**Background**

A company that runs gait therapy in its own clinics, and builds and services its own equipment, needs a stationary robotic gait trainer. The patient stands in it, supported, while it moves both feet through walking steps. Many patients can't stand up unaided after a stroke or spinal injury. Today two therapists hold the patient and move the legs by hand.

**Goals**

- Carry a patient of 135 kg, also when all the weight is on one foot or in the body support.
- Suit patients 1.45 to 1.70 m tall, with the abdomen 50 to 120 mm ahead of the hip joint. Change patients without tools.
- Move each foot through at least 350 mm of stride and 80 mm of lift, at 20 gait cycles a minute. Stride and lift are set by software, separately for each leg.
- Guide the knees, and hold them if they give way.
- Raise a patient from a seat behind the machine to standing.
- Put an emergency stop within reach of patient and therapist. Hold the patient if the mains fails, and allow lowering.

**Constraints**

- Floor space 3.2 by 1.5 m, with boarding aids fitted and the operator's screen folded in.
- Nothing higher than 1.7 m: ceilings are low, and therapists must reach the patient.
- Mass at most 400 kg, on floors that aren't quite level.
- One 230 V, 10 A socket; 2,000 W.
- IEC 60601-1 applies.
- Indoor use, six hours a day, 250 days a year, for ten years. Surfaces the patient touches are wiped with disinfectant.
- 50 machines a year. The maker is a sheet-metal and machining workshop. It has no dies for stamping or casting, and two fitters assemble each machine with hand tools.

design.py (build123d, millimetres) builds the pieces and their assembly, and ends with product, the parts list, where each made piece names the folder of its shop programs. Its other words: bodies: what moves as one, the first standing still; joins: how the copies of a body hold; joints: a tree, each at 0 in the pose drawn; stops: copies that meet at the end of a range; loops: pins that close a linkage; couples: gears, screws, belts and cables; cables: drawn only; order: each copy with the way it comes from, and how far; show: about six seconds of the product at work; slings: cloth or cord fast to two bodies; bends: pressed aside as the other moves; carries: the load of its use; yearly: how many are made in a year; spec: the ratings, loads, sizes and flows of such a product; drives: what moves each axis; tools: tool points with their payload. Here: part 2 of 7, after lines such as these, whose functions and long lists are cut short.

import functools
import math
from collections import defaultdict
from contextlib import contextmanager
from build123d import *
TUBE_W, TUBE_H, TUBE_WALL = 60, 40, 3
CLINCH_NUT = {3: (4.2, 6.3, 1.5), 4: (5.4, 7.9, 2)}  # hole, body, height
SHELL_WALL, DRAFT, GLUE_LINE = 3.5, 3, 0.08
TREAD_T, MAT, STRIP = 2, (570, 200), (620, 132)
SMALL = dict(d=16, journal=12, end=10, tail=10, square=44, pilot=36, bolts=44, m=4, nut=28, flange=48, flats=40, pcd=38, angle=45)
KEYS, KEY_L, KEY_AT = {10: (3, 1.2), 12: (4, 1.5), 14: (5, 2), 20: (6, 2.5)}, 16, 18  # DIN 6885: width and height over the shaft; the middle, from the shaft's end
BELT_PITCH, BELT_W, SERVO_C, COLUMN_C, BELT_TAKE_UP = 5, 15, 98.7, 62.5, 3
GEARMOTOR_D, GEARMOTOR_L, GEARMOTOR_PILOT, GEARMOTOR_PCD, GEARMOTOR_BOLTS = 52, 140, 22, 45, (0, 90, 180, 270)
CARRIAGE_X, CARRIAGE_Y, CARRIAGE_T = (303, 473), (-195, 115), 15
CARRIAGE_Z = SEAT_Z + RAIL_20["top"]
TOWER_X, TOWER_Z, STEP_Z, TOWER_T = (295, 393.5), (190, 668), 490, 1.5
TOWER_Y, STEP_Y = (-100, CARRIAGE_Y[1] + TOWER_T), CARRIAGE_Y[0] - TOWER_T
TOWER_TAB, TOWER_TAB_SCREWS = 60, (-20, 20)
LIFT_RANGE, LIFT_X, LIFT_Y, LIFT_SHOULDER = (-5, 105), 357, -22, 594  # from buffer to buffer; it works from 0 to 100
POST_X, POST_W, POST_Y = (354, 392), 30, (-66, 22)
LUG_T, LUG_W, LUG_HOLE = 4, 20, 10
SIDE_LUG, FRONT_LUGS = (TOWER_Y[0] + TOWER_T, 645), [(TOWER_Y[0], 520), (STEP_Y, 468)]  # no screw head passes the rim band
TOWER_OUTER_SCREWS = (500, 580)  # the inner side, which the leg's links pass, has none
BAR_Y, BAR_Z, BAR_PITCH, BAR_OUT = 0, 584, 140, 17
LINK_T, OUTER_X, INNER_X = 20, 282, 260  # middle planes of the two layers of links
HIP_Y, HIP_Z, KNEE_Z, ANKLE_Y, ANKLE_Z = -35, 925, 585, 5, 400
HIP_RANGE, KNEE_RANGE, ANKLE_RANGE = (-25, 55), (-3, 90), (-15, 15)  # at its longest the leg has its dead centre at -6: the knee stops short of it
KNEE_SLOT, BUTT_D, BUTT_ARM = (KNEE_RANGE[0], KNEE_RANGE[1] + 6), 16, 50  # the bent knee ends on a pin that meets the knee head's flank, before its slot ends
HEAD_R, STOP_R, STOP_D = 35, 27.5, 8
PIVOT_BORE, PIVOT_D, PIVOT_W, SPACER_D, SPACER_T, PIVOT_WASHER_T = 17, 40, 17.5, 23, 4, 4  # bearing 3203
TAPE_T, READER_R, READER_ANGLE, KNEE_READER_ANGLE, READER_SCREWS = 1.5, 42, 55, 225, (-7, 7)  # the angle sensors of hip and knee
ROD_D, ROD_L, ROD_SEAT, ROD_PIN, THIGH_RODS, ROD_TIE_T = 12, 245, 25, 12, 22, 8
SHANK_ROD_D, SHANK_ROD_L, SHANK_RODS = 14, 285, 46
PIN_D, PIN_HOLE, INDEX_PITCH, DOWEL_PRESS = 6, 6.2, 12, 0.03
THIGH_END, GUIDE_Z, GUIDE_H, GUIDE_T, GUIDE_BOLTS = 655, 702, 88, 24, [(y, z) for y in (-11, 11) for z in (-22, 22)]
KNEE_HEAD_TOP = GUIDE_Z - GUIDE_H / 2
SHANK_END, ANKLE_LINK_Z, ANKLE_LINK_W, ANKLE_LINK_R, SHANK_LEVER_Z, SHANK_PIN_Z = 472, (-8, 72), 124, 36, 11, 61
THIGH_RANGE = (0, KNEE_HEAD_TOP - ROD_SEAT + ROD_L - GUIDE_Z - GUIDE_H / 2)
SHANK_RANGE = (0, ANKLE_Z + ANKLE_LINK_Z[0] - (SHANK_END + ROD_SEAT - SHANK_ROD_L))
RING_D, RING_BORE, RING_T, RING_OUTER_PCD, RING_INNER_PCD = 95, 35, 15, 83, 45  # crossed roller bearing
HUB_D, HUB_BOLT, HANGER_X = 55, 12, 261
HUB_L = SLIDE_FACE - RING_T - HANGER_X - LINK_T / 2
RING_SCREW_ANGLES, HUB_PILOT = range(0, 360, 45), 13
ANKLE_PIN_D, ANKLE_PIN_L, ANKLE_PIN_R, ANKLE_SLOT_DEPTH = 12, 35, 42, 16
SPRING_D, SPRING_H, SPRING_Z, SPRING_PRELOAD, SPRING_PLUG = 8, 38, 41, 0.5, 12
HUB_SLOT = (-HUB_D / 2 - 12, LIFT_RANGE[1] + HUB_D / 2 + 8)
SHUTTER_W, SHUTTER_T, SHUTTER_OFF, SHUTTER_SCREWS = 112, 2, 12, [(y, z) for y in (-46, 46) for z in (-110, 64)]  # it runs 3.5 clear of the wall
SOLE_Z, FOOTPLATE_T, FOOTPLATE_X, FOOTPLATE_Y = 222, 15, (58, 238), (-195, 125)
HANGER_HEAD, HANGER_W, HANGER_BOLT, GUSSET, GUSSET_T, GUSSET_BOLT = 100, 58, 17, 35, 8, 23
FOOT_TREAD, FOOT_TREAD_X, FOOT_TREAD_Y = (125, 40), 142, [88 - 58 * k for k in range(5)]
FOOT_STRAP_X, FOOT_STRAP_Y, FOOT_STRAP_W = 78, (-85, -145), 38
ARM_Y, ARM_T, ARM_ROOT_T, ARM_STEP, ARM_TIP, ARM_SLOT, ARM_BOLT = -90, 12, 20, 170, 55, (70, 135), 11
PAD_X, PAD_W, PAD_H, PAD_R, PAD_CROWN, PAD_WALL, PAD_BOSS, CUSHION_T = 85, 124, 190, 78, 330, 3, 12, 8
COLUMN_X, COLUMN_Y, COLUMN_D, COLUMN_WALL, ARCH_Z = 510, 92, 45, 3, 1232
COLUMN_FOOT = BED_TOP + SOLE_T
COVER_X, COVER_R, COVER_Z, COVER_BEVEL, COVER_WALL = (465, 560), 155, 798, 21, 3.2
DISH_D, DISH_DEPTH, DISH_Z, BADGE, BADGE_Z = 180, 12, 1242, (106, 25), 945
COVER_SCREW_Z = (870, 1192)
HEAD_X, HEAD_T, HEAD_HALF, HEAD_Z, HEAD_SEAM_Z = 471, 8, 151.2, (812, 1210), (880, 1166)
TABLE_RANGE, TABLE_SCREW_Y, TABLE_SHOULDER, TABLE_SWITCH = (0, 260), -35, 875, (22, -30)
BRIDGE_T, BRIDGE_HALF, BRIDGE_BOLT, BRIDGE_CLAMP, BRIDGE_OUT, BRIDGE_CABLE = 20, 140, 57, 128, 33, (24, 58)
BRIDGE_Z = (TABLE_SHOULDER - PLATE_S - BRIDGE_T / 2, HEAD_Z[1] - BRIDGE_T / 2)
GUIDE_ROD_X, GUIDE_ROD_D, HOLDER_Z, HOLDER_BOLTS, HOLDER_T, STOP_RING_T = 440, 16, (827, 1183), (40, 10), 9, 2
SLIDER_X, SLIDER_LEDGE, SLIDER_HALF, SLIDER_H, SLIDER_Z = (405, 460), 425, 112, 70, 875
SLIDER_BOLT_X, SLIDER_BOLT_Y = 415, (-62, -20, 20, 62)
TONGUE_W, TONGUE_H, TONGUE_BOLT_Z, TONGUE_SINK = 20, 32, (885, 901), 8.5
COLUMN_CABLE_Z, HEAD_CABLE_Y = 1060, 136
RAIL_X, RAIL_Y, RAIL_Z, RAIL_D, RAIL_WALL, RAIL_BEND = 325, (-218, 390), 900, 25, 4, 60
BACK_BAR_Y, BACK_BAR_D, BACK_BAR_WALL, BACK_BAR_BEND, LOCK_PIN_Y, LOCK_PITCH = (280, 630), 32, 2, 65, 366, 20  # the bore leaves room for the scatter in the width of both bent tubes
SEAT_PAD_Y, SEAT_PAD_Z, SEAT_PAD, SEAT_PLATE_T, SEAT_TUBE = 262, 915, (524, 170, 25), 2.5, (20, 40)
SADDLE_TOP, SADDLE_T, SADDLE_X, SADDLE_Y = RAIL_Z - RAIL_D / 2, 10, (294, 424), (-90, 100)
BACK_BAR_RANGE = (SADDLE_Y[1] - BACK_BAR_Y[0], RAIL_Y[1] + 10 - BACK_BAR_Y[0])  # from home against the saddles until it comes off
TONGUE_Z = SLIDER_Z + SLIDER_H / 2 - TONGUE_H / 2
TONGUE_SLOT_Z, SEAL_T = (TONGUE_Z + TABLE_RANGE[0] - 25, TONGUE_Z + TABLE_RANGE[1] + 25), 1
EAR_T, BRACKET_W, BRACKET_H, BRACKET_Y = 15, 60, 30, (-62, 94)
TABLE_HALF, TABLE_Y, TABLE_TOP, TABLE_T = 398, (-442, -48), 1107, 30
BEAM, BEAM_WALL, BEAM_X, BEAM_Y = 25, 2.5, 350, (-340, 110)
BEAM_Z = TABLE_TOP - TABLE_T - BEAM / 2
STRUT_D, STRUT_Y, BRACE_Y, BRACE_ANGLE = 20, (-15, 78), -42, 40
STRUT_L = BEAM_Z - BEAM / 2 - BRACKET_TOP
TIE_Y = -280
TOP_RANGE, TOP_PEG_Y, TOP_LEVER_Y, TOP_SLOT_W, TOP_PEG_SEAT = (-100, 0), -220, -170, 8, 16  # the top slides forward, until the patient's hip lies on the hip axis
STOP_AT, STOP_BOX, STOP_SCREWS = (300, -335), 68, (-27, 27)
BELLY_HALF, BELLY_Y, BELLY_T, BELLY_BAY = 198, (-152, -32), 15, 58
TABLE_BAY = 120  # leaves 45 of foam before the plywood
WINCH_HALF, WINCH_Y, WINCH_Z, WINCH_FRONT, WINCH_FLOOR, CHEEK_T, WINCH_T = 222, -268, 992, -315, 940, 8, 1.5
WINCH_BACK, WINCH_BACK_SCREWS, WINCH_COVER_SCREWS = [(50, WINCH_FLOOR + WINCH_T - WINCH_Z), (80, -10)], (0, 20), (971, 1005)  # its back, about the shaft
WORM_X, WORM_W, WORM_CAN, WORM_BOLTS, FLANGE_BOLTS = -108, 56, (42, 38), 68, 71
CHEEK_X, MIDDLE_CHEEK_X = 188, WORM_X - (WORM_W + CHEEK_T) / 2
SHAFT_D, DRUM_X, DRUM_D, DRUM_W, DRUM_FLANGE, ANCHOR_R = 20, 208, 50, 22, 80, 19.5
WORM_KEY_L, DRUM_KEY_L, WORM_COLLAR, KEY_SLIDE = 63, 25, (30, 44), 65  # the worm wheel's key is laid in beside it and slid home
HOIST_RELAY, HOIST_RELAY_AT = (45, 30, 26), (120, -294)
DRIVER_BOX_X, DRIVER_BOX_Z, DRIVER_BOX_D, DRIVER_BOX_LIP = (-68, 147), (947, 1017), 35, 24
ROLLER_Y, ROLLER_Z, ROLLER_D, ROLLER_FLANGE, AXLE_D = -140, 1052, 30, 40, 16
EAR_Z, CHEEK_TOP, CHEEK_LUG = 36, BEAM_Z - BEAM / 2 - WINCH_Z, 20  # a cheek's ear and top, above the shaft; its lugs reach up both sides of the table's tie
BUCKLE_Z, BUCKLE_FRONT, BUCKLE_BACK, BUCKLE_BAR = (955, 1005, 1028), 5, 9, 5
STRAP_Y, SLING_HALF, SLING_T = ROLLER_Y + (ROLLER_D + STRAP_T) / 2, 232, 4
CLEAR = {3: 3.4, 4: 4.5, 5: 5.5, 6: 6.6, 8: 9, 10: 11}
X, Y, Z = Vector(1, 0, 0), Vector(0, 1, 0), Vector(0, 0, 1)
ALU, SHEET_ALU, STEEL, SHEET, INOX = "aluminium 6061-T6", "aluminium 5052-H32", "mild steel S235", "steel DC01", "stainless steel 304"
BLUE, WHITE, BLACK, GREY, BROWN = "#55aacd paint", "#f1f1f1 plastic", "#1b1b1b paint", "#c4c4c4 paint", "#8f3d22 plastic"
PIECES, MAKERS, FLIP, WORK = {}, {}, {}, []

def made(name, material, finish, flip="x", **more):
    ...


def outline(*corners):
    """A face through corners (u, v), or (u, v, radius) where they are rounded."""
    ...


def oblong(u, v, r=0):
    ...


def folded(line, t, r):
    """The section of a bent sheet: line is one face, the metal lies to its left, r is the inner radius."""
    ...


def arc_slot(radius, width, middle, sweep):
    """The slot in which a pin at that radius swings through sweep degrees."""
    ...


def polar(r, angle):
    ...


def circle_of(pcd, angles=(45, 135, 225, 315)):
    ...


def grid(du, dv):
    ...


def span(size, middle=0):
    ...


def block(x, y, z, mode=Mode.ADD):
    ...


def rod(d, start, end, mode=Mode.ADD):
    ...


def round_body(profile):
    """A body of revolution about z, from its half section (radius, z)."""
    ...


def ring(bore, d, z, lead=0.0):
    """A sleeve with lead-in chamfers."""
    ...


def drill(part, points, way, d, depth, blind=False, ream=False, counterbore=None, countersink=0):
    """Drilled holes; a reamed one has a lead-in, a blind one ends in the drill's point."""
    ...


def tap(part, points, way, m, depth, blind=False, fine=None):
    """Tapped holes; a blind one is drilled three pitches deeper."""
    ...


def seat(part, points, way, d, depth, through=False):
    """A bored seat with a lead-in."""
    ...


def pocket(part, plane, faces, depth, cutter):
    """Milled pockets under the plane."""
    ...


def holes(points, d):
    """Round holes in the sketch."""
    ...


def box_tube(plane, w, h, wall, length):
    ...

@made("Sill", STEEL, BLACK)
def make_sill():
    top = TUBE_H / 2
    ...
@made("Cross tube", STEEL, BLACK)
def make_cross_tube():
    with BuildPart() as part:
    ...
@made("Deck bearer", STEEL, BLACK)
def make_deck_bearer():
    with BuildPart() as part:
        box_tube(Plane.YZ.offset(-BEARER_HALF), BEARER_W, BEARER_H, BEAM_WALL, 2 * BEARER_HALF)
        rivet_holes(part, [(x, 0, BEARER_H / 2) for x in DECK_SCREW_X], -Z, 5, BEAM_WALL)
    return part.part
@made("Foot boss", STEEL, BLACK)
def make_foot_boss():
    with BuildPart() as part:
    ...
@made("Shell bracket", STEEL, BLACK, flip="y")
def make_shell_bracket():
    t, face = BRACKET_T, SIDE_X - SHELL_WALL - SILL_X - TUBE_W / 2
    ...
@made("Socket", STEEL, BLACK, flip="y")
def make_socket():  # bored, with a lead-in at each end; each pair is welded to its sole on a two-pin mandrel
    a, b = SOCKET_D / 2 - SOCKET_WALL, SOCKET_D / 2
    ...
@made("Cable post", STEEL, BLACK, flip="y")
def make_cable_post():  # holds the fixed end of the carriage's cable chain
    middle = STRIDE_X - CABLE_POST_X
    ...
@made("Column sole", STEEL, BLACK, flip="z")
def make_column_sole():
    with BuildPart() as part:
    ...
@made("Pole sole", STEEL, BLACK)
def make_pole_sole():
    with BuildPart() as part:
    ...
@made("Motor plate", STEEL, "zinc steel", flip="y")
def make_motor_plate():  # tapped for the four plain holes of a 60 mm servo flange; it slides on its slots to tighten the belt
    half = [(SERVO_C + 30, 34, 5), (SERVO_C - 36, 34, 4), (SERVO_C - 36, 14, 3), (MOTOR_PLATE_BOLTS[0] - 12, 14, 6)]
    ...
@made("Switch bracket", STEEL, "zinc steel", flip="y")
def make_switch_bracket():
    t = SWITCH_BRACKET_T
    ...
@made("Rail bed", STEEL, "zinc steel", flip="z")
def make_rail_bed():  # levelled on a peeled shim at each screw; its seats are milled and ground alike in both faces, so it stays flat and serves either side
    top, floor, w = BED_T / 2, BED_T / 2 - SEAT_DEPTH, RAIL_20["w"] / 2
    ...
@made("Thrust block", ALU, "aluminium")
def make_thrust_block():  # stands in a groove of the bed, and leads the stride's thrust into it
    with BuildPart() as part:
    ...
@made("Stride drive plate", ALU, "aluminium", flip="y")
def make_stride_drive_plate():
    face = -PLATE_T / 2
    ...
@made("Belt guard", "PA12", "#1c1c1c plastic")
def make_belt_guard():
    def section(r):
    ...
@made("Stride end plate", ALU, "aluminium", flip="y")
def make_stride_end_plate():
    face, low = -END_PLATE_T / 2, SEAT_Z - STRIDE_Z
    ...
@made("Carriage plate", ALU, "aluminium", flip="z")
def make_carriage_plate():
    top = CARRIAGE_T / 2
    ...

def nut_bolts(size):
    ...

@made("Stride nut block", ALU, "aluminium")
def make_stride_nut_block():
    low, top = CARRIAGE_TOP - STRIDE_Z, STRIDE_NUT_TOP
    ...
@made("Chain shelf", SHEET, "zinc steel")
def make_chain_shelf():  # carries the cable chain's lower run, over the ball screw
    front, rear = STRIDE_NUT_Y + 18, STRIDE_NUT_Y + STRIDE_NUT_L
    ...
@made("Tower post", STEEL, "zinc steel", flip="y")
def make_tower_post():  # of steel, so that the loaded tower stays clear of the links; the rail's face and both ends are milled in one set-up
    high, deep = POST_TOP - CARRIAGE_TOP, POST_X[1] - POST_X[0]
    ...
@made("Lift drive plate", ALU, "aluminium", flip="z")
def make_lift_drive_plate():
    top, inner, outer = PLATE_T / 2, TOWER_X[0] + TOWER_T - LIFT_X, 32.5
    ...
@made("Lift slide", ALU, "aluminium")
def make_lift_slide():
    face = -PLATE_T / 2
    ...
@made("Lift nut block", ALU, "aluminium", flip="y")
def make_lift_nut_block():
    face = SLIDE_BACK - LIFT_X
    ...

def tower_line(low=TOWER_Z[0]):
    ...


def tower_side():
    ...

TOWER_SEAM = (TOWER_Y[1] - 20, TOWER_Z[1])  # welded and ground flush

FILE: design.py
def tower_strip(line, wall):
    """Its wall at y = wall ends in a tab that is screwed to the carriage's edge."""
    half, middle = (TOWER_X[1] - TOWER_X[0]) / 2 - TOWER_T, CARRIAGE_Z + CARRIAGE_T / 2
    with BuildPart() as part:
        with BuildSketch(Plane.YZ):
            add(folded(line, TOWER_T, 3))
        extrude(amount=half, both=True)
        for s in (-1, 1):
            block(sorted((s * TOWER_TAB / 2, s * half)), span(10, wall), (CARRIAGE_Z, TOWER_Z[0]), Mode.SUBTRACT)
        for x in TOWER_TAB_SCREWS:
            rod(CLEAR[4], (x, wall - 5, middle), (x, wall + 5, middle), Mode.SUBTRACT)
        for x in span(2 * (half - LUG_HOLE)) if wall == STEP_Y else ():  # for the outer side's lugs, on either tower
            for y, z in FRONT_LUGS:
                rod(CLEAR[4], (x, y - 5, z), (x, y + 5, z), Mode.SUBTRACT)
    return part.part


@made("Tower front", SHEET, BLUE)
def make_tower_front():
    return tower_strip([TOWER_SEAM, *tower_line(CARRIAGE_Z)[2:]], STEP_Y)


@made("Tower back", SHEET, BLUE)
def make_tower_back():
    return tower_strip([*tower_line(CARRIAGE_Z)[:2], TOWER_SEAM], TOWER_Y[1])


@made("Tower inner side", SHEET, BLUE)
def make_tower_inner_side():
    with BuildPart() as part:
        with BuildSketch(Plane.YZ):
            add(tower_side())
            add(Pos(ANKLE_Y, ANKLE_Z) * oblong(span(HUB_D + 6), HUB_SLOT, HUB_D / 2), mode=Mode.SUBTRACT)
        extrude(amount=TOWER_T / 2, both=True)
    return part.part


@made("Hub shutter", SHEET_ALU, "#1b1b1b aluminium", flip="y")
def make_hub_shutter():  # rides with the slide, and closes the tower's slot at every height
    lap = 6
    with BuildPart() as part:
        with BuildSketch(Plane.YZ):
            add(oblong(span(SHUTTER_W), (HUB_SLOT[0] - LIFT_RANGE[1] - lap, HUB_SLOT[1] - LIFT_RANGE[0] + lap), 5))
            holes([(0, 0)], RING_D + 3)  # the ankle's bearing fills this
        extrude(amount=-SHUTTER_T)
        drill(part, [(-SHUTTER_T, y, z) for y, z in SHUTTER_SCREWS], X, CLEAR[3], SHUTTER_T, countersink=2.24 * 3)
    return part.part


@made("Tower lug", STEEL, BLUE, flip="z")
def make_tower_lug():  # welded by its edge inside the tower
    with BuildPart() as part:
        with BuildSketch():
            add(outline((0, -LUG_W / 2), (2 * LUG_HOLE, -LUG_W / 2, 5), (2 * LUG_HOLE, LUG_W / 2, 5), (0, LUG_W / 2)))
        extrude(amount=LUG_T / 2, both=True)
        tap(part, [(LUG_HOLE, 0, LUG_T / 2)], -Z, 4, LUG_T)
    return part.part


@made("Tower outer side", SHEET, BLUE)
def make_tower_outer_side():  # unscrewed, it lifts out and opens the lift drive
    with BuildPart() as part:
        with BuildSketch(Plane.YZ):
            add(tower_side())
            add(oblong((-180, 100), (TOWER_Z[0] - 20, 310), 12), mode=Mode.SUBTRACT)  # cable way
            holes([(y, z) for y in POST_Y for z in TOWER_OUTER_SCREWS] + [(BAR_Y, z) for z in span(BAR_PITCH, BAR_Z)] + [(SIDE_LUG[0] + LUG_HOLE, SIDE_LUG[1])], CLEAR[4])
        extrude(amount=TOWER_T / 2, both=True)
    return part.part


# ======================================================================== Leg linkage
HIP_STOP = polar(STOP_R, 90 - sum(HIP_RANGE) / 2)
KNEE_STOP = polar(STOP_R, 90 - sum(KNEE_SLOT) / 2)
KNEE_BUTT = tuple(Vector(HEAD_R + BUTT_D / 2, BUTT_ARM).rotate(Axis.Z, -KNEE_RANGE[1]))[:2]
OUTER_FACE = Plane((LINK_T / 2, 0, 0), x_dir=Y, z_dir=X)


def swing(limits, radius):
    """The sweep of an arc slot whose ends meet a pin with 0.3 of play at these limits."""
    return limits[1] - limits[0] - 2 * math.degrees(0.3 / radius)


def reader_screws(angle):
    """Where an angle sensor's read head is screwed on, about its pivot."""
    return [tuple(Vector(READER_R, v).rotate(Axis.Z, angle))[:2] for v in READER_SCREWS]


def pivot_seat(part, limits):
    """The seat of a 3203 double-row bearing, with room for retaining compound, and the slot of the stop pin.."""
    seat(part, [(-LINK_T / 2, 0, 0)], X, PIVOT_D + 0.05, LINK_T - 2)
    pocket(part, OUTER_FACE, [arc_slot(STOP_R, STOP_D + 0.6, 90, swing(limits, STOP_R))], 9, 6)


def pinned_seats(part, d, ys, z, way):
    """Reamed holes for index rods, each with a cross hole for its spring pin."""
    drill(part, [(0, y, z) for y in ys], way, d, ROD_SEAT, blind=True, ream=True)
    drill(part, [Vector(-LINK_T / 2, y, z) + way * (ROD_SEAT - ROD_PIN) for y in ys], X, PIN_D, LINK_T)


def index_rod(d, length, m, first, travel, way):
    """A ground rod with a row of holes for the lock pin; z counts from its seated end."""
    with BuildPart() as part:
        add(ring(0, d - 0.02, (0, length), 0.6))
        tap(part, [(0, 0, length)], -Z, m, 15, blind=True)
        drill(part, [(-d / 2, 0, ROD_PIN)], X, PIN_D, d)
        drill(part, [Vector(0, 0, first + z) - way * d / 2 for z in range(0, int(travel) + 1, INDEX_PITCH)], way, PIN_HOLE, d)
    return part.part


@made("Thigh rod", "alloy steel 42CrMo4", "nickel")
def make_thigh_rod():
    return index_rod(ROD_D, ROD_L, 5, ROD_SEAT + GUIDE_H / 2, THIGH_RANGE[1], X)


@made("Shank rod", "alloy steel 42CrMo4", "nickel")
def make_shank_rod():
    return index_rod(SHANK_ROD_D, SHANK_ROD_L, 6, SHANK_END + ROD_SEAT - ANKLE_Z - SHANK_PIN_Z, SHANK_RANGE[1], Y)


@made("Rod tie", ALU, "aluminium")
def make_rod_tie():  # joins the thigh's three rods, and ends their travel
    with BuildPart() as part:
        with BuildSketch():
            RectangleRounded(16, 2 * THIGH_RODS + 16, 3)
        extrude(amount=ROD_TIE_T)
        drill(part, [(0, k * THIGH_RODS, ROD_TIE_T) for k in (-1, 0, 1)], -Z, CLEAR[5], ROD_TIE_T)
    return part.part


@made("Thigh", ALU, "aluminium", flip="y")
def make_thigh():
    end = THIGH_END - HIP_Z
    with BuildPart() as part:
        with BuildSketch(Plane.YZ):
            add(outline((-HEAD_R, end, 4), (HEAD_R, end, 4), (HEAD_R, HEAD_R, HEAD_R), (-HEAD_R, HEAD_R, HEAD_R)))
            holes([(0, 0)], PIVOT_D - 6)
            add(oblong(span(28), span(15, GUIDE_Z - HIP_Z), 3), mode=Mode.SUBTRACT)  # the lock pin's nose stands in this window
        extrude(amount=LINK_T / 2, both=True)
        pivot_seat(part, HIP_RANGE)
        pocket(part, OUTER_FACE, [oblong(span(15, y), (-195, -55), 7.5) for y in (-15, 15)], 5, 10)
        tap(part, [(-LINK_T / 2, y, GUIDE_Z + z - HIP_Z) for y, z in GUIDE_BOLTS], X, 5, LINK_T)
    return part.part


@made("Thigh guide", ALU, "aluminium", flip="z")
def make_thigh_guide():
    with BuildPart() as part:
        with BuildSketch():
            RectangleRounded(GUIDE_T, 2 * HEAD_R + 2, 2)
        extrude(amount=GUIDE_H / 2, both=True)
        drill(part, [(0, k * THIGH_RODS, GUIDE_H / 2) for k in (-1, 0, 1)], -Z, ROD_D + 0.05, GUIDE_H, ream=True)
        drill(part, [(-GUIDE_T / 2, y, z) for y, z in GUIDE_BOLTS], X, CLEAR[5], GUIDE_T)
        drill(part, [(-GUIDE_T / 2, 0, 0)], X, PIN_HOLE, GUIDE_T)
        tap(part, [(0, -HEAD_R - 1, 0)], Y, 6, HEAD_R + 1 - THIGH_RODS)  # the clamp lever, in front, where it takes no room from the patient
    return part.part


@made("Knee head", ALU, "aluminium", flip="y")
def make_knee_head():
    top = KNEE_HEAD_TOP - KNEE_Z
    with BuildPart() as part:
        with BuildSketch(Plane.YZ):
            add(outline((-HEAD_R, -HEAD_R, HEAD_R), (HEAD_R, -HEAD_R, HEAD_R), (HEAD_R, top, 3), (-HEAD_R, top, 3)))
            holes([(0, 0)], PIVOT_D - 6)
        extrude(amount=LINK_T / 2, both=True)
        pivot_seat(part, KNEE_SLOT)
        pinned_seats(part, ROD_D, [0], top, -Z)
        drill(part, [(0, y, top) for y in span(2 * THIGH_RODS)], -Z, ROD_D, ROD_SEAT, blind=True, ream=True)
        for way in (Y, -Y):  # set screws of the two guide rods
            tap(part, [(0, -way.Y * HEAD_R, top - ROD_SEAT / 2)], way, 5, HEAD_R - THIGH_RODS)
    return part.part


@made("Shank", ALU, "aluminium")
def make_shank():
    front, end, line = ARM_Y - ARM_T + ARM_ROOT_T - HIP_Y, SHANK_END - KNEE_Z, ANKLE_Y - HIP_Y
    left, right = span(ANKLE_LINK_W, line)
    with BuildPart() as part:
        with BuildSketch(Plane.YZ):
            add(outline((front, 23, 1), (front, -23, 1), (left, -45, 15), (left, end, 3), (right, end, 3), (right, end + 42, 12), (58, -28, 12), (HEAD_R, -20, 10), (HEAD_R, HEAD_R, 33), (-25, HEAD_R, 15)))
            add(outline((8, -64, 8), (8, -96, 8), (66, -96, 6), (66, -84, 6), (30, -64, 8)), mode=Mode.SUBTRACT)
        extrude(amount=LINK_T / 2, both=True)
        tap(part, [(-LINK_T / 2, 0, 0)], X, 10, LINK_T)
        drill(part, [(-LINK_T / 2, *KNEE_STOP)], X, STOP_D + 0.05, LINK_T, ream=True)
        drill(part, [(-LINK_T / 2, *KNEE_BUTT)], X, BUTT_D - DOWEL_PRESS, LINK_T, ream=True)
        for way in (X, -X):  # in both faces, so that it serves either leg
            tap(part, [(-way.X * LINK_T / 2, y, z) for y, z in reader_screws(KNEE_READER_ANGLE)], way, 3, 6, blind=True)
        tap(part, [(0, front, z) for z in span(2 * ARM_BOLT)], Y, 10, 23, blind=True)
        pinned_seats(part, SHANK_ROD_D, span(2 * SHANK_RODS, line), end, Z)
    return part.part


@made("Ankle link", ALU, "aluminium")
def make_ankle_link():
    w, (low, high) = ANKLE_LINK_W / 2, ANKLE_LINK_Z
    half = [(w, high, 4), (w, low, 2), (ANKLE_LINK_R, low, 1), (ANKLE_LINK_R, -ANKLE_LINK_R, 24)]
    with BuildPart() as part:
        with BuildSketch(Plane.YZ):
            add(outline(*half, *[(-y, z, r) for y, z, r in half[::-1]]))
            holes([(0, 0)], 40)
        extrude(amount=LINK_T / 2, both=True)
        seat(part, [(-LINK_T / 2, 0, 0)], X, HUB_D + 5, LINK_T, through=True)
        drill(part, [(-LINK_T / 2, 0, ANKLE_PIN_R)], X, ANKLE_PIN_D - DOWEL_PRESS, LINK_T, ream=True)
        drill(part, [(0, y, high) for y in span(2 * SHANK_RODS)], -Z, SHANK_ROD_D + 0.05, high - low, ream=True)
        for way in (Y, -Y):
            drill(part, [(0, -way.Y * w, SHANK_PIN_Z)], way, PIN_HOLE, w)
        tap(part, [(0, -w, SHANK_LEVER_Z)], Y, 6, w - SHANK_RODS - 4)
    return part.part


@made("Pivot spacer", INOX, "stainless steel")
def make_pivot_spacer():  # the bearing sits on its spigot, and an M10 screw draws both on to the next link
    bore, r, spigot = 5.1, PIVOT_BORE / 2, PIVOT_W - 0.3
    with BuildPart() as part:
        add(round_body([(bore, -SPACER_T), (SPACER_D / 2, -SPACER_T), (SPACER_D / 2, 0), (r, 0), (r, spigot - 0.5), (r - 0.5, spigot), (bore, spigot)]))
    return part.part


@made("Ankle hub", "steel C45", "blackened steel")
def make_ankle_hub():  # its z points to the bearing, its y is upright
    r, pilot, top = HUB_D / 2 - 0.02, RING_BORE / 2 - 0.02, HUB_L + HUB_PILOT
    with BuildPart() as part:
        add(round_body([(0, 0), (r - 1, 0), (r, 1), (r, HUB_L), (pilot, HUB_L), (pilot, top - 0.5), (pilot - 0.5, top), (0, top)]))
        drill(part, [(x, y, 0) for x, y in circle_of(RING_INNER_PCD, RING_SCREW_ANGLES)], Z, CLEAR[4], HUB_L, counterbore=(7.5, 5))
        tap(part, [(0, y, 0) for y in span(2 * HUB_BOLT)], Z, 8, 15, blind=True)
        drill(part, [(x, 0, 0) for x in span(2 * HUB_BOLT)], Z, STOP_D - DOWEL_PRESS, 11, blind=True, ream=True)  # two dowels locate the hanger
    return part.part


@made("Foot hanger", "aluminium 7075-T6", "aluminium", flip="y")
def make_foot_hanger():  # it bends at every step, so its window is milled smooth
    end, w, head = SOLE_Z - ANKLE_Z, HANGER_W / 2, HANGER_HEAD / 2
    with BuildPart() as part:
        with BuildSketch(Plane.YZ):
            add(outline((-w, end, 2), (w, end, 2), (w, -56, 10), (head, -38, 10), (head, 52, 3), (-head, 52, 3), (-head, -38, 10), (-w, -56, 10)))
        extrude(amount=LINK_T / 2, both=True)
        pocket(part, OUTER_FACE, [oblong(span(28), (-135, -55), 8)], LINK_T, 10)
        pocket(part, Plane((-LINK_T / 2, 0, 0), x_dir=Y, z_dir=-X), [Face(Wire.make_circle(38))], 2, 16)
        drill(part, [(-LINK_T / 2, 0, z) for z in span(2 * HUB_BOLT)], X, CLEAR[8], LINK_T)
        drill(part, [(LINK_T / 2, y, 0) for y in span(2 * HUB_BOLT)], -X, STOP_D + 0.05, 10, blind=True, ream=True)
        tap(part, [(-LINK_T / 2, y, end + GUSSET_BOLT) for y in span(2 * HANGER_BOLT)], X, 6, LINK_T)
        tap(part, [(0, y, end) for y in (-9, 9)], Z, 8, 18, blind=True)
        pocket(part, OUTER_FACE, [arc_slot(ANKLE_PIN_R, ANKLE_PIN_D + 0.6, 90, swing(ANKLE_RANGE, ANKLE_PIN_R))], ANKLE_SLOT_DEPTH, 10)
        for way in (Y, -Y):  # each spring is guided in a bore, with room to bulge, behind the screw that sets it
            drill(part, [(0, -way.Y * head, SPRING_Z)], way, 10.3, head - ANKLE_PIN_D / 2)
            tap(part, [(0, -way.Y * head, SPRING_Z)], way, SPRING_PLUG, 10, blind=True)
    return part.part


@made("Foot angle", ALU, "aluminium", flip="y")
def make_foot_angle():
    with BuildPart() as part:
        with BuildSketch(Plane.XZ):
            add(outline((0, 0), (0, GUSSET), (-GUSSET_T, GUSSET), (-GUSSET_T, GUSSET_T, GUSSET_T), (-GUSSET, GUSSET_T), (-GUSSET, 0)))
        extrude(amount=HANGER_W / 2, both=True)
        drill(part, [(-GUSSET_T, y, GUSSET_BOLT) for y in span(2 * HANGER_BOLT)], X, CLEAR[6], GUSSET_T)
        drill(part, [(-GUSSET_BOLT, y, GUSSET_T) for y in span(2 * HANGER_BOLT)], -Z, CLEAR[6], GUSSET_T)
    return part.part


@made("Footplate", ALU, "aluminium", flip="z")
def make_footplate():
    (inner, side), ear, top = FOOTPLATE_X, HANGER_X + LINK_T / 2, FOOTPLATE_T / 2
    with BuildPart() as part:
        with BuildSketch():
            add(outline((inner, FOOTPLATE_Y[0], 30), (side, FOOTPLATE_Y[0], 30), (side, ANKLE_Y - 62, 20), (ear, ANKLE_Y - 34, 10), (ear, ANKLE_Y + 45, 12),
                        (side, ANKLE_Y + 75, 20), (side, FOOTPLATE_Y[1], 22), (inner, FOOTPLATE_Y[1], 22)))
            with Locations([(FOOT_STRAP_X, y) for y in FOOT_STRAP_Y]):  # for the foot straps, on the unloaded side only
                SlotCenterToCenter(FOOT_STRAP_W, 12, rotation=90, mode=Mode.SUBTRACT)
        extrude(amount=top, both=True)
        drill(part, [(HANGER_X, ANKLE_Y + y, top) for y in (-9, 9)], -Z, CLEAR[8], FOOTPLATE_T)
        tap(part, [(HANGER_X - LINK_T / 2 - GUSSET_BOLT, y, top) for y in span(2 * HANGER_BOLT, ANKLE_Y)], -Z, 6, FOOTPLATE_T)
    return part.part


def mat(size, r):
    with BuildPart() as part:
        with BuildSketch():
            RectangleRounded(*size, r)
        extrude(amount=TREAD_T)
    return part.part


@made("Foot tread", "rubber", "#2c2c2c rubber")
def make_foot_tread():
    return mat(FOOT_TREAD, 6)


@made("Knee arm", ALU, "aluminium", flip="z")
def make_knee_arm():  # y counts from its front; it is milled thinner where the pad slides
    root = OUTER_X + LINK_T / 2
    with BuildPart() as part:
        with BuildSketch(Plane.XZ):
            add(outline((ARM_TIP - 16, -16, 16), (ARM_STEP, -16, 200), (root, -22, 4), (root, 22, 4), (ARM_STEP, 16, 200), (ARM_TIP - 16, 16, 16)))
        extrude(amount=-ARM_ROOT_T)
        pocket(part, Plane((0, ARM_ROOT_T, 0), x_dir=X, z_dir=Y), [oblong((ARM_TIP - 28, ARM_STEP), span(54), 8.5)], ARM_ROOT_T - ARM_T, 16)
        pocket(part, Plane((0, ARM_T, 0), x_dir=X, z_dir=Y), [oblong((ARM_SLOT[0] - 5, ARM_SLOT[1] + 5), span(10), 5)], ARM_T, 8)
        drill(part, [(OUTER_X, ARM_ROOT_T, z) for z in span(2 * ARM_BOLT)], -Y, CLEAR[10], ARM_ROOT_T)
    return part.part


def pad_barrel(depth):
    """The knee pad's curved face at that depth behind its front, as a solid barrel about an upright axis."""
    high, r = PAD_H / 2 + 30, PAD_CROWN - depth
    rim = PAD_R - PAD_CROWN + math.sqrt(r * r - high * high)
    arc = Edge.make_three_point_arc((rim, 0, -high), (PAD_R - depth, 0, 0), (rim, 0, high))
    section = Face(Wire([arc, *Wire.make_polygon([(rim, 0, high), (0, 0, high), (0, 0, -high), (rim, 0, -high)], close=False).edges()]))
    return Pos(0, PAD_BOSS + PAD_R) * Rot(0, 0, 90) * Solid.revolve(section, 360, Axis.Z)


def pad_prism(inset=0):
    w, h = PAD_W / 2 - inset, PAD_H / 2 - inset
    half = [(w - 21, -h + 12, 26), (w - 14, -8, 40), (w, 28, 22), (w - 13, 52, 14), (w - 20, h, 36)]
    return Solid.extrude(Plane.XZ.offset(10) * outline((0, -h - 3, 50), *half, *[(-x, z, r) for x, z, r in half[::-1]]), Y * (PAD_BOSS + PAD_R + 5))


@made("Knee shell", "PA12", "#1c1c1c plastic")
def make_knee_shell():
    with BuildPart() as part:
        add(pad_barrel(0) & pad_prism())
        add(pad_barrel(-4) & Solid.extrude(Plane.XZ * oblong(span(64), (27, 45), 6), Y * PAD_R))  # ridge
        block(span(52), (-4, PAD_BOSS + 12), span(42))
        block(span(60), (-5, 0), span(32.5), Mode.SUBTRACT)  # the arm lies in this channel
        add(pad_barrel(PAD_WALL), mode=Mode.SUBTRACT)
        rod(9, (0, 0, 0), (0, 12.5, 0), Mode.SUBTRACT)
    return part.part


@made("Knee cushion", "foam", "#232323 rubber")
def make_knee_cushion():
    with BuildPart() as part:
        add(pad_barrel(PAD_WALL) & pad_prism(4))
        add(pad_barrel(PAD_WALL + CUSHION_T), mode=Mode.SUBTRACT)
        with BuildSketch(Plane.XY.shift_origin((0, PAD_BOSS + PAD_R))):  # its side edges stand square to the curve
            Polygon((0, 0), polar(2 * PAD_R, 230), polar(2 * PAD_R, 310), align=None)
        extrude(amount=PAD_H, both=True, mode=Mode.INTERSECT)
    return part.part


# ======================================================================== Columns
@made("U tube", INOX, "#b5b0a4 steel")
def make_u_tube():
    foot = COLUMN_FOOT - ARCH_Z
    WORK[-1]["bar"] = dict(corners=[(0, -COLUMN_Y, foot), (0, -COLUMN_Y, COLUMN_Y), (0, COLUMN_Y, COLUMN_Y), (0, COLUMN_Y, foot)], radius=COLUMN_Y, d=COLUMN_D, wall=COLUMN_WALL)
    with BuildPart() as part:
        with BuildLine(Plane.YZ) as path:
            Line((-COLUMN_Y, foot), (-COLUMN_Y, 0))
            ThreePointArc((-COLUMN_Y, 0), (0, COLUMN_Y), (COLUMN_Y, 0))
            Line((COLUMN_Y, 0), (COLUMN_Y, foot))
        with BuildSketch(Plane((0, -COLUMN_Y, foot))):
            Circle(COLUMN_D / 2)
            Circle(COLUMN_D / 2 - COLUMN_WALL, mode=Mode.SUBTRACT)
        sweep(path=path.line)
        drill(part, [(0, COLUMN_Y + COLUMN_D / 2, COLUMN_CABLE_Z - ARCH_Z)], -Y, 16, COLUMN_D)  # cable way
    return part.part

def bridge(seats):
    """A cross clamp on both legs of the U tube. The front bore is round and slit. The rear one is oblong, for the scatter of the bend,
    and a set screw presses its leg against the flat.."""
    top, inner, bore = BRIDGE_T / 2, HEAD_X + HEAD_T / 2 - COLUMN_X, COLUMN_D + 0.4
    with BuildPart() as part:
        with BuildSketch():
            add(outline((inner, -BRIDGE_HALF, 2), (BRIDGE_OUT, -BRIDGE_HALF, 6), (BRIDGE_OUT, BRIDGE_HALF, 6), (inner, BRIDGE_HALF, 2)))
            holes([(0, -COLUMN_Y)], 26)
        extrude(amount=top, both=True)
        seat(part, [(0, -COLUMN_Y, top)], -Z, bore, BRIDGE_T, through=True)
        pocket(part, Plane.XY.offset(top), [oblong(span(bore), span(bore + 3, COLUMN_Y), bore / 2)], BRIDGE_T, 16)
        seats(part, top)
        tap(part, [(TABLE_SWITCH[0], TABLE_SCREW_Y + TABLE_SWITCH[1], top)], -Z, 8, BRIDGE_T, fine=1)
        drill(part, [(*BRIDGE_CABLE, top)], -Z, 8, BRIDGE_T)
        pocket(part, Plane.XY.offset(top), [oblong(span(5), span(40, -BRIDGE_CLAMP), 2.5)], BRIDGE_T, 4)
        drill(part, [(inner, y, 0) for y in span(2 * BRIDGE_CLAMP)], X, CLEAR[6], -inner)
        tap(part, [(BRIDGE_OUT, y, 0) for y in span(2 * BRIDGE_CLAMP)], -X, 6, BRIDGE_OUT)
        tap(part, [(BRIDGE_OUT, COLUMN_Y, 0)], -X, 6, 12)
        tap(part, [(inner, y, 0) for y in span(2 * BRIDGE_BOLT)], X, 6, 13, blind=True)
    return part.part


@made("Lower bridge", ALU, "aluminium", flip="z")
def make_lower_bridge():  # the gear motor slides in its slots, to take the belt and tighten it
    slot = lambda x, y, d: oblong(span(d, x), span(d + 2 * BELT_TAKE_UP, TABLE_SCREW_Y + COLUMN_C + y), d / 2)
    def seats(part, top):
        seat(part, [(0, TABLE_SCREW_Y, top)], -Z, SMALL["pilot"], BRIDGE_T, through=True)
        tap(part, [(x, TABLE_SCREW_Y + y, top) for x, y in circle_of(SMALL["bolts"])], -Z, 4, BRIDGE_T)
        pocket(part, Plane.XY.offset(top), [slot(0, 0, GEARMOTOR_PILOT + 0.2)], BRIDGE_T, 16)
        pocket(part, Plane.XY.offset(top), [slot(x, y, CLEAR[5]) for x, y in circle_of(GEARMOTOR_PCD, GEARMOTOR_BOLTS)], BRIDGE_T, 4)
    return bridge(seats)


@made("Upper bridge", ALU, "aluminium", flip="z")
def make_upper_bridge():
    return bridge(lambda part, top: seat(part, [(0, TABLE_SCREW_Y, top)], -Z, 26, BRIDGE_T, through=True))


def holder_bolts():
    return [(rod_y + y, high + z) for rod_y in span(2 * COLUMN_Y) for high in HOLDER_Z for y, z in grid(*HOLDER_BOLTS)]


def bridge_bolts(offset):
    return [(y, z) for y in span(2 * offset) for z in BRIDGE_Z]


@made("Column plate", ALU, "#a9adb0 aluminium")
def make_column_plate():
    with BuildPart() as part:
        with BuildSketch(Plane.YZ):
            add(outline((-HEAD_HALF, HEAD_Z[0], 30), (HEAD_HALF, HEAD_Z[0], 30), (HEAD_HALF, HEAD_Z[1], 2), (-HEAD_HALF, HEAD_Z[1], 2)))
            add(oblong(span(TONGUE_W + 3, TABLE_SCREW_Y), TONGUE_SLOT_Z, 4), mode=Mode.SUBTRACT)  # for the table's drive
            holes([(HEAD_CABLE_Y, COLUMN_CABLE_Z)], 16)
        extrude(amount=HEAD_T / 2, both=True)
        for way in (X, -X):  # two seams across it, on either face
            pocket(part, Plane(way * HEAD_T / 2, x_dir=Y * way.X, z_dir=way), [oblong(span(2 * HEAD_HALF + 6), span(3.6, z), 1.8) for z in HEAD_SEAM_Z], 0.5, 3)
        drill(part, [(-HEAD_T / 2, y, z) for y, z in bridge_bolts(BRIDGE_BOLT) + bridge_bolts(BRIDGE_CLAMP)], X, CLEAR[6], HEAD_T)
        tap(part, [(-HEAD_T / 2, y, z) for y, z in holder_bolts()], X, 5, HEAD_T)
        for s in (-1, 1):
            tap(part, [(0, s * HEAD_HALF, z) for z in COVER_SCREW_Z], -s * Y, 4, 9, blind=True)
    return part.part


@made("Slot seal", "silicone", "#a9adb0 rubber", flexible=True)
def make_slot_seal():  # two lips that close the slot above and below the nut block
    low, high = TONGUE_SLOT_Z[0] - TONGUE_Z, TONGUE_SLOT_Z[1] - TONGUE_Z
    w, h = TONGUE_W / 2 + 0.5, TONGUE_H / 2 + 0.5
    half = [(0.5, high), (0.5, h + 25), (w, h), (w, -h), (0.5, low)]
    with BuildPart() as part:
        with BuildSketch(Plane.YZ):
            add(oblong(span(TONGUE_W + 24), (low - 9, high + 9), 3))
            add(outline(*half, *[(-y, z) for y, z in half[::-1]]), mode=Mode.SUBTRACT)
        extrude(amount=SEAL_T / 2, both=True)
    return part.part


@made("Rod holder", ALU, "aluminium", flip="y")
def make_rod_holder():
    back = HEAD_X - HEAD_T / 2 - GUIDE_ROD_X
    half = [(back, 28, 1), (back - HOLDER_T, 28, 2), (back - HOLDER_T, 14, 1.5), (-15, 14, 4)]
    with BuildPart() as part:
        with BuildSketch():
            add(outline(*half, *[(x, -y, r) for x, y, r in half[::-1]]))
        extrude(amount=LINK_T / 2, both=True)
        drill(part, [(0, 0, LINK_T / 2)], -Z, GUIDE_ROD_D, LINK_T, ream=True)
        drill(part, [(back - HOLDER_T, y, z) for y, z in grid(*HOLDER_BOLTS)], X, CLEAR[5], HOLDER_T)
        tap(part, [(-15, 0, 0)], X, 5, 15)
    return part.part


@made("Table slider", ALU, "aluminium", flip="y")
def make_table_slider():  # the table's saddle lies on its ledge
    top, ledge = SLIDER_H / 2, SADDLE_TOP - SADDLE_T - SLIDER_Z
    half = [(SLIDER_X[1], SLIDER_HALF, 3), (SLIDER_LEDGE - 1, SLIDER_HALF, 6), (SLIDER_X[0], 74, 6)]
    with BuildPart() as part:
        with BuildSketch():
            add(outline(*half, *[(x, -y, r) for x, y, r in half[::-1]]))
        extrude(amount=top, both=True)
        pocket(part, Plane.XY.offset(top), [oblong((SLIDER_X[0] - 12, SLIDER_LEDGE), span(2 * SLIDER_HALF + 24), 8.5)], top - ledge, 16)
        drill(part, [(GUIDE_ROD_X, y, top) for y in span(2 * COLUMN_Y)], -Z, GUIDE_ROD_D + 2, SLIDER_H, ream=True)
        tap(part, [(SLIDER_BOLT_X, y, ledge) for y in SLIDER_BOLT_Y], -Z, 8, 23, blind=True)
        drill(part, [(SLIDER_LEDGE, y, z - SLIDER_Z) for y in span(2 * TABLE_SCREW_Y) for z in TONGUE_BOLT_Z], X, CLEAR[8], SLIDER_X[1] - SLIDER_LEDGE, counterbore=(14, TONGUE_SINK))
    return part.part


@made("Table nut block", ALU, "aluminium", flip="y")
def make_table_nut_block():  # its ear trips the two limit switches
    tip = SLIDER_X[1] - COLUMN_X
    half = [(28, 36, 4), (16, 36, 4), (4, 24, 12), (-24, 24, 4), (-24, TONGUE_W / 2, 6), (tip, TONGUE_W / 2, 1)]
    with BuildPart() as part:
        with BuildSketch():
            add(outline(*half, *[(x, -y, r) for x, y, r in half[::-1]]))
        extrude(amount=TONGUE_H / 2, both=True)
        seat(part, [(0, 0, TONGUE_H / 2)], -Z, SMALL["nut"], TONGUE_H, through=True)
        tap(part, [(x, y, TONGUE_H / 2) for x, y in nut_bolts(SMALL)], -Z, 5, 12, blind=True)
        tap(part, [(tip, 0, z - TONGUE_Z) for z in TONGUE_BOLT_Z], X, 8, 21, blind=True)
    return part.part


def cover_form(inset, start=0):
    """The column cover's body along x, from its rim; inset gives its inside."""
    deep, lean = COVER_X[1] - COVER_X[0], math.tan(math.radians(DRAFT))
    knee = deep - COVER_BEVEL - 0.41 * inset
    def section(x, shrink):
        r = COVER_R - shrink
        return Plane.YZ.offset(x) * outline((-r, COVER_Z - ARCH_Z + shrink, 42 - shrink), (r, COVER_Z - ARCH_Z + shrink, 42 - shrink), (r, r, r), (-r, r, r))
    rows = [(start, inset + start * lean), (knee, inset + knee * lean), (deep - inset, (deep - COVER_BEVEL) * lean + COVER_BEVEL + 0.41 * inset)]
    body = Solid.make_loft([section(*row).outer_wire() for row in rows], ruled=True)
    body = body.fillet(9 - inset, [e for rim in body.edges().filter_by(Plane.YZ).group_by(Axis.X)[1:] for e in rim])
    ball = (DISH_D ** 2 / 4 + DISH_DEPTH ** 2) / (2 * DISH_DEPTH)
    rim = DISH_D / 2 + 12
    fall = ball + inset - math.sqrt((ball + inset) ** 2 - rim ** 2)
    dish = Face(Wire([Edge.make_tangent_arc((0, 0, 0), (1, 0, 0), (rim, 0, fall)), *Wire.make_polygon([(rim, 0, fall), (0, 0, fall), (0, 0, 0)], close=False).edges()]))
    body -= Location(Plane((deep - DISH_DEPTH - inset, 0, DISH_Z - ARCH_Z), z_dir=X)) * Solid.revolve(dish, 360, Axis.Z)
    return body.solid()


@made("Column cover", "ABS", WHITE, flip="y")
def make_column_cover():
    low = COVER_Z - ARCH_Z
    with BuildPart() as part:
        add(cover_form(0))
        add(cover_form(COVER_WALL, -2), mode=Mode.SUBTRACT)
        pocket(part, Plane((0, 0, 0), x_dir=Z, z_dir=-X), [oblong((low - 9, low + 15), span(COLUMN_D + 6, y), 8.5) for y in span(2 * COLUMN_Y)], COLUMN_X + COLUMN_D / 2 + 3 - COVER_X[0], 16)
        for s in (-1, 1):
            drill(part, [(HEAD_X - COVER_X[0], s * COVER_R, z - ARCH_Z) for z in COVER_SCREW_Z], -s * Y, CLEAR[4], 5)
    return part.part


@made("Badge", "ABS", "#6d6d6d plastic")
def make_badge():
    return mat(BADGE, 10)


# ======================================================================== Table
def bent_bar(corners, radius, d, wall=0):
    with BuildLine() as path:
        FilletPolyline(*corners, radius=radius)
    with BuildSketch(Plane(corners[0], z_dir=Vector(corners[1]) - Vector(corners[0]))) as section:
        Circle(d / 2)
        if wall:
            Circle(d / 2 - wall, mode=Mode.SUBTRACT)
    sweep(section.sketch, path.line)
    WORK[-1]["bar"] = dict(corners=corners, radius=radius, d=d, wall=wall)


@made("Hand rail", INOX, "chrome")
def make_hand_rail():
    with BuildPart() as part:
        bent_bar([(RAIL_X, RAIL_Y[1], 0), (RAIL_X, RAIL_Y[0], 0), (-RAIL_X, RAIL_Y[0], 0), (-RAIL_X, RAIL_Y[1], 0)], RAIL_BEND, RAIL_D, RAIL_WALL)
        for way in (X, -X):
            drill(part, [(-way.X * (RAIL_X + RAIL_D / 2), LOCK_PIN_Y + y, 0) for y in range(0, BACK_BAR_RANGE[0] - 1, -LOCK_PITCH)], way, PIN_HOLE, RAIL_D)
    return part.part


@made("Back bar", INOX, "chrome")
def make_back_bar():  # it slides over the hand rail's ends, and brings the buttock pad up to the patient
    mouth, back = BACK_BAR_Y
    with BuildPart() as part:
        bent_bar([(RAIL_X, mouth, 0), (RAIL_X, back, 0), (-RAIL_X, back, 0), (-RAIL_X, mouth, 0)], BACK_BAR_BEND, BACK_BAR_D, BACK_BAR_WALL)
        for way in (X, -X):
            drill(part, [(-way.X * (RAIL_X + BACK_BAR_D / 2), LOCK_PIN_Y, 0)], way, 7, BACK_BAR_D)
    return part.part


@made("Pad tube", INOX, "chrome")
def make_pad_tube():
    length = 2 * RAIL_X - BACK_BAR_D
    with BuildPart() as part:
        box_tube(Plane.YZ.offset(-length / 2), *SEAT_TUBE, 2, length)
    return part.part


@made("Pad plate", INOX, "stainless steel")
def make_pad_plate():
    with BuildPart() as part:
        with BuildSketch(Plane.XZ):
            RectangleRounded(SEAT_PAD[0] - 8, SEAT_PAD[1] - 8, 26)
        extrude(amount=-SEAT_PLATE_T)
    return part.part


@made("Buttock pad", "foam", "#1a1a1a rubber")
def make_buttock_pad():  # self-skinned polyurethane
    with BuildPart() as part:
        with BuildSketch(Plane.XZ):
            RectangleRounded(*SEAT_PAD[:2], 30)
        extrude(amount=SEAT_PAD[2], taper=DRAFT)
        fillet(part.edges().group_by(Axis.Y)[0], 8)
    return part.part


@made("Saddle", INOX, "chrome", flip="z")
def make_saddle():
    with BuildPart() as part:
        with BuildSketch():
            add(oblong(SADDLE_X, SADDLE_Y, 8))
        extrude(amount=SADDLE_T / 2, both=True)
        drill(part, [(SLIDER_BOLT_X, y, SADDLE_T / 2) for y in SLIDER_BOLT_Y], -Z, CLEAR[8], SADDLE_T)
    return part.part


@made("Hip ear", INOX, "chrome")
def make_hip_ear():
    with BuildPart() as part:
        with BuildSketch(Plane.YZ):
            add(outline((-HEAD_R, SADDLE_TOP - HIP_Z), (HEAD_R, SADDLE_TOP - HIP_Z), (HEAD_R, HEAD_R, HEAD_R), (-HEAD_R, HEAD_R, HEAD_R)))
            add(Rot(0, 0, READER_ANGLE) * oblong((0, READER_R + 6), span(26), 5))  # lug for the angle sensor
        extrude(amount=EAR_T / 2, both=True)
        tap(part, [(-EAR_T / 2, y, z) for y, z in reader_screws(READER_ANGLE)], X, 3, EAR_T)
        tap(part, [(-EAR_T / 2, 0, 0)], X, 10, EAR_T)
        drill(part, [(-EAR_T / 2, *HIP_STOP)], X, STOP_D + 0.05, EAR_T, ream=True)
    return part.part


@made("Strut", INOX, "chrome")
def make_strut():
    with BuildPart() as part:
        add(ring(STRUT_D - 4, STRUT_D, (0, STRUT_L)))
    return part.part


@made("Brace", INOX, "chrome")
def make_brace():
    length = STRUT_L / math.cos(math.radians(BRACE_ANGLE))
    with BuildPart() as part:
        add(ring(STRUT_D - 4, STRUT_D, (-20, length + 20)))
        split(bisect_by=Plane.XY.rotated((-BRACE_ANGLE, 0, 0)), keep=Keep.TOP)
        split(bisect_by=Plane((0, 0, length), z_dir=Plane.XY.rotated((-BRACE_ANGLE, 0, 0)).z_dir), keep=Keep.BOTTOM)
    return part.part


@made("Hip bracket", INOX, "chrome")
def make_hip_bracket():  # lies on the hand rail against the hip ear, and carries the table's struts
    with BuildPart() as part:
        box_tube(Plane.XZ.offset(-BRACKET_Y[1]), BRACKET_W, BRACKET_H, TUBE_WALL, BRACKET_Y[1] - BRACKET_Y[0])
    return part.part


@made("Table beam", INOX, "chrome")
def make_table_beam():
    with BuildPart() as part:
        box_tube(Plane.XZ.offset(-BEAM_Y[1]), BEAM, BEAM, BEAM_WALL, BEAM_Y[1] - BEAM_Y[0])
        for way in (Z, -Z):  # the top's peg and clamp lever run in this slot, and meet its ends
            ends = sorted(way.Z * y for y in (TOP_PEG_Y + TOP_RANGE[0] - PIN_D / 2, TOP_LEVER_Y + PIN_D / 2))
            pocket(part, Plane(way * BEAM / 2, x_dir=X, z_dir=way), [oblong(span(TOP_SLOT_W), ends, TOP_SLOT_W / 2)], BEAM_WALL + 0.5, 6)
    return part.part


@made("Table tie", INOX, BLACK)
def make_table_tie():
    with BuildPart() as part:
        box_tube(Plane.YZ.offset(BEAM / 2 - BEAM_X), BEAM, BEAM, BEAM_WALL, 2 * BEAM_X - BEAM)
    return part.part


def table_outline():
    half = [(TABLE_HALF, TABLE_Y[0], 105), (TABLE_HALF, TABLE_Y[1], 80), (BELLY_HALF - 8, TABLE_Y[1], 60)]
    return outline(*half, (0, TABLE_Y[1] - TABLE_BAY, 250), *[(-x, y, r) for x, y, r in half[::-1]])


@made("Table top", "plywood", "#c8923f wood")
def make_table_top():  # sealed on every face and edge with two-part polyurethane lacquer after drilling
    with BuildPart() as part:
        with BuildSketch():
            add(table_outline())
        extrude(amount=TABLE_T)
        drill(part, [(x, TOP_LEVER_Y, 0) for x in span(2 * BEAM_X)], Z, 8, 16, blind=True)
        drill(part, [(x, TOP_PEG_Y, 0) for x in span(2 * BEAM_X)], Z, PIN_D + 0.05, TOP_PEG_SEAT, blind=True)
        drill(part, [(x, STOP_AT[1] + y, 0) for x in span(2 * STOP_AT[0]) for y in STOP_SCREWS], Z, CLEAR[4], TABLE_T)
        drill(part, [(x, STOP_AT[1], 0) for x in span(2 * STOP_AT[0])], Z, 12, TABLE_T)
    return part.part


def belly_outline():
    half = [(BELLY_HALF, BELLY_Y[0], 12), (BELLY_HALF, BELLY_Y[1], 10)]
    return outline(*half, (0, BELLY_Y[1] - BELLY_BAY, 320), *[(-x, y, r) for x, y, r in half[::-1]])


@made("Abdomen pad", "foam", "#262626 rubber")
def make_abdomen_pad():  # self-skinned polyurethane
    with BuildPart() as part:
        with BuildSketch(Plane.XY.offset(-TABLE_T)):
            add(belly_outline())
        extrude(amount=TABLE_T + BELLY_T)
        fillet(part.edges().group_by(Axis.Z)[-1], 4)
        extrude(table_outline(), amount=-TABLE_T, mode=Mode.SUBTRACT)
    return part.part


def winch_underside(inset):
    """The winch box from the side, about the shaft: its corners from the front round the floor to the back."""
    front, low = WINCH_FRONT + inset - WINCH_Y, WINCH_FLOOR + inset - WINCH_Z
    return [(front, low, 2 + WINCH_T - inset), (WINCH_BACK[0][0], low, 2), (*WINCH_BACK[1], 5)]


ROLLER_AT = ROLLER_Y - WINCH_Y, ROLLER_Z - WINCH_Z


def cheek_plate(part, back):
    """A plate that hangs on the table's tie, welded to three of its sides; back: its upper rear corners."""
    under, (near, far), lug = winch_underside(WINCH_T), span(BEAM + 0.4, TIE_Y - WINCH_Y), CHEEK_TOP + CHEEK_LUG
    front = under[0][0]
    with BuildSketch(Plane.YZ) as plate:
        add(outline(*under, *back, (far + 26, CHEEK_TOP, 8), (far + 14, lug, 3), (far, lug), (far, CHEEK_TOP, 3), (near, CHEEK_TOP, 3), (near, lug), (front, lug, 2)))
        holes([(0, 0)], SHAFT_D + 5)
    extrude(plate.sketch, amount=CHEEK_T / 2, both=True)
    tap(part, [(0, front, z - WINCH_Z) for z in WINCH_COVER_SCREWS], Y, 4, 9, blind=True)


@made("Winch cheek", INOX, BLACK)
def make_winch_cheek():  # takes a flange bearing, and a roller on its ear
    rear, (y, z), r = WINCH_BACK[1][0], ROLLER_AT, 18
    with BuildPart() as part:
        cheek_plate(part, [(rear, EAR_Z, 6), (y + r, z - r, 14), (y + r, z + r, 16), (rear + 10, z + r, 8), (rear - 4, CHEEK_TOP, 8)])
        drill(part, [(-CHEEK_T / 2, y, 0) for y in span(WORM_BOLTS)], X, 8, CHEEK_T)  # the key for the worm gear's screws passes here
        tap(part, [(-CHEEK_T / 2, 0, z) for z in span(FLANGE_BOLTS)], X, 8, CHEEK_T)
        tap(part, [(0, rear, z) for z in WINCH_BACK_SCREWS], -Y, 4, 9, blind=True)
        drill(part, [(-CHEEK_T / 2, *ROLLER_AT)], X, AXLE_D + 0.2, CHEEK_T)
    return part.part


@made("Motor cheek", INOX, BLACK)
def make_motor_cheek():  # takes the worm gear
    with BuildPart() as part:
        cheek_plate(part, [(WINCH_BACK[1][0], CHEEK_TOP, 3)])
        drill(part, [(-CHEEK_T / 2, y, 0) for y in span(WORM_BOLTS)], X, CLEAR[6], CHEEK_T)
        drill(part, [(-CHEEK_T / 2, 0, z) for z in span(FLANGE_BOLTS)], X, 9, CHEEK_T)  # the key for the bearing's screws passes here
    return part.part


def hoist_relay_screws():
    return [(HOIST_RELAY_AT[0] + x, HOIST_RELAY_AT[1] + y) for x, y in unit_screws(HOIST_RELAY)]


def driver_box_screws():
    return [(x, z) for x in (DRIVER_BOX_X[0] - DRIVER_BOX_LIP + 8, DRIVER_BOX_X[1] + DRIVER_BOX_LIP - 8) for z in (DRIVER_BOX_Z[0] + 12, DRIVER_BOX_Z[1] - 8)]


@made("Winch cover", SHEET, BLACK)
def make_winch_cover():
    with BuildPart() as part:
        with BuildSketch(Plane.YZ):
            add(folded([(WINCH_FRONT, BEAM_Z), (WINCH_FRONT, WINCH_FLOOR), (WINCH_Y + 50, WINCH_FLOOR)], WINCH_T, 2))
        extrude(amount=WINCH_HALF, both=True)
        with BuildSketch(Plane.XZ.offset(-WINCH_FRONT)):
            with Locations([(x, z) for x in (*span(2 * CHEEK_X), MIDDLE_CHEEK_X) for z in WINCH_COVER_SCREWS]):
                Circle(CLEAR[4] / 2)
            with Locations(driver_box_screws()):
                Circle(CLINCH_NUT[3][0] / 2)
            with Locations((90, WINCH_Z)):
                Circle(12)  # cable way
        extrude(amount=-WINCH_T, mode=Mode.SUBTRACT)
        for x, y in hoist_relay_screws():
            rod(CLINCH_NUT[4][0], (x, y, WINCH_FLOOR), (x, y, WINCH_FLOOR + WINCH_T), Mode.SUBTRACT)
    return part.part


@made("Winch back", SHEET, BLACK)
def make_winch_back():  # shuts the motor and shaft off from the patient
    low, knee = (Vector(*p) for p in WINCH_BACK)
    with BuildPart() as part:
        with BuildSketch(Plane.YZ):
            add(folded([(knee.X, TABLE_TOP - TABLE_T - 2 - WINCH_Z), WINCH_BACK[1], tuple(low + (knee - low) * 0.05)[:2]], WINCH_T, 2))
        extrude(amount=CHEEK_X + CHEEK_T / 2 + 1, both=True)
        for x in span(2 * CHEEK_X):
            for z in WINCH_BACK_SCREWS:
                rod(CLEAR[4], (x, knee.X, z), (x, knee.X + WINCH_T, z), Mode.SUBTRACT)
            block(span(28, x), span(10, knee.X), (EAR_Z - 8, TABLE_TOP - WINCH_Z), Mode.SUBTRACT)  # for the cheek's ear and the load pin's lead
    return part.part


@made("Winch side", SHEET, BLACK)
def make_winch_side():
    with BuildPart() as part:
        with BuildSketch(Plane.YZ):
            add(outline(*winch_underside(0), (WINCH_BACK[1][0], CHEEK_TOP - 1, 3), (WINCH_FRONT - WINCH_Y, CHEEK_TOP - 1, 2)))
        extrude(amount=WINCH_T / 2, both=True)
    return part.part


SHAFT_L = 2 * WINCH_HALF - 4
WORM_KEY_X, DRUM_KEY_X = WORM_X + WORM_COLLAR[1] - WORM_KEY_L / 2, (SHAFT_L - DRUM_KEY_L) / 2
KEY_W, KEY_TOP = KEYS[SHAFT_D][0], SHAFT_D / 2 + KEYS[SHAFT_D][1]


@made("Winch shaft", "steel C45", "bright steel")
def make_winch_shaft():  # keyways to DIN 6885 for the worm wheel and both drums
    worm, start = span(WORM_KEY_L, WORM_KEY_X), DRUM_KEY_X - DRUM_KEY_L / 2
    lengths = [(worm[0], worm[1] + KEY_SLIDE), *(sorted((s * start, s * (SHAFT_L / 2 + KEY_W))) for s in (-1, 1))]
    with BuildPart() as part:
        add(ring(0, SHAFT_D - 0.02, span(SHAFT_L), 1))
        pocket(part, Plane.XZ.offset(SHAFT_D / 2), [oblong(span(KEY_W), ends, KEY_W / 2) for ends in lengths], SHAFT_D / 2 - KEY_TOP + KEY_W, 5)
    return part.part


def spool(bore, d, width, flange):
    a, w = bore / 2, width / 2
    half = [(a, w + 1.5), (a + 0.5, w + 2), (flange / 2, w + 2), (flange / 2, w), (d / 2, w)]
    return round_body([*half, *[(r, -z) for r, z in half[::-1]]])


@made("Strap drum", ALU, "aluminium", flip="z")
def make_strap_drum():  # the strap's sewn loop lies in the pocket, round a pin; two dead turns stay on it
    with BuildPart() as part:
        add(spool(SHAFT_D + 0.05, DRUM_D, DRUM_W, DRUM_FLANGE))
        block((0, KEY_TOP + 0.3), span(KEY_W + 0.02), span(2 * DRUM_W), Mode.SUBTRACT)  # keyway to DIN 6885
        pocket(part, Plane((-DRUM_D / 2, 0, 0), x_dir=Y, z_dir=-X), [oblong(span(14), span(DRUM_W - 0.4), 3.2)], 11, 6)
        tap(part, [(DRUM_D / 2, 0, 0)], -X, 5, DRUM_D / 2 - KEY_TOP)
        drill(part, [(-ANCHOR_R, 0, DRUM_W / 2 + 2)], -Z, PIN_D - DOWEL_PRESS, DRUM_W + 4, ream=True)
    return part.part


ROLLER_L = DRUM_W + 4
AXLE_END = DRUM_X + ROLLER_L / 2 + 0.25


@made("Strap roller", "acetal (POM)", "black plastic")
def make_strap_roller():
    with BuildPart() as part:
        add(spool(AXLE_D + 0.2, ROLLER_D, DRUM_W, ROLLER_FLANGE))
    return part.part


@made("Pelvic sling", "fabric", "#1a1a1a fabric")
def make_pelvic_sling():  # padded, polyurethane-coated polyester on coated webbing that runs from buckle to buckle; it hangs stowed under the table
    low, high = BUCKLE_Z[:2]
    with BuildPart() as part:
        with BuildSketch(Plane.XZ):
            add(outline((-SLING_HALF, high, 8), (-SLING_HALF, low, 8), (0, low - 75, 500), (SLING_HALF, low, 8), (SLING_HALF, high, 8), (0, high + 35, 900)))
        extrude(amount=-SLING_T)
    return part.part
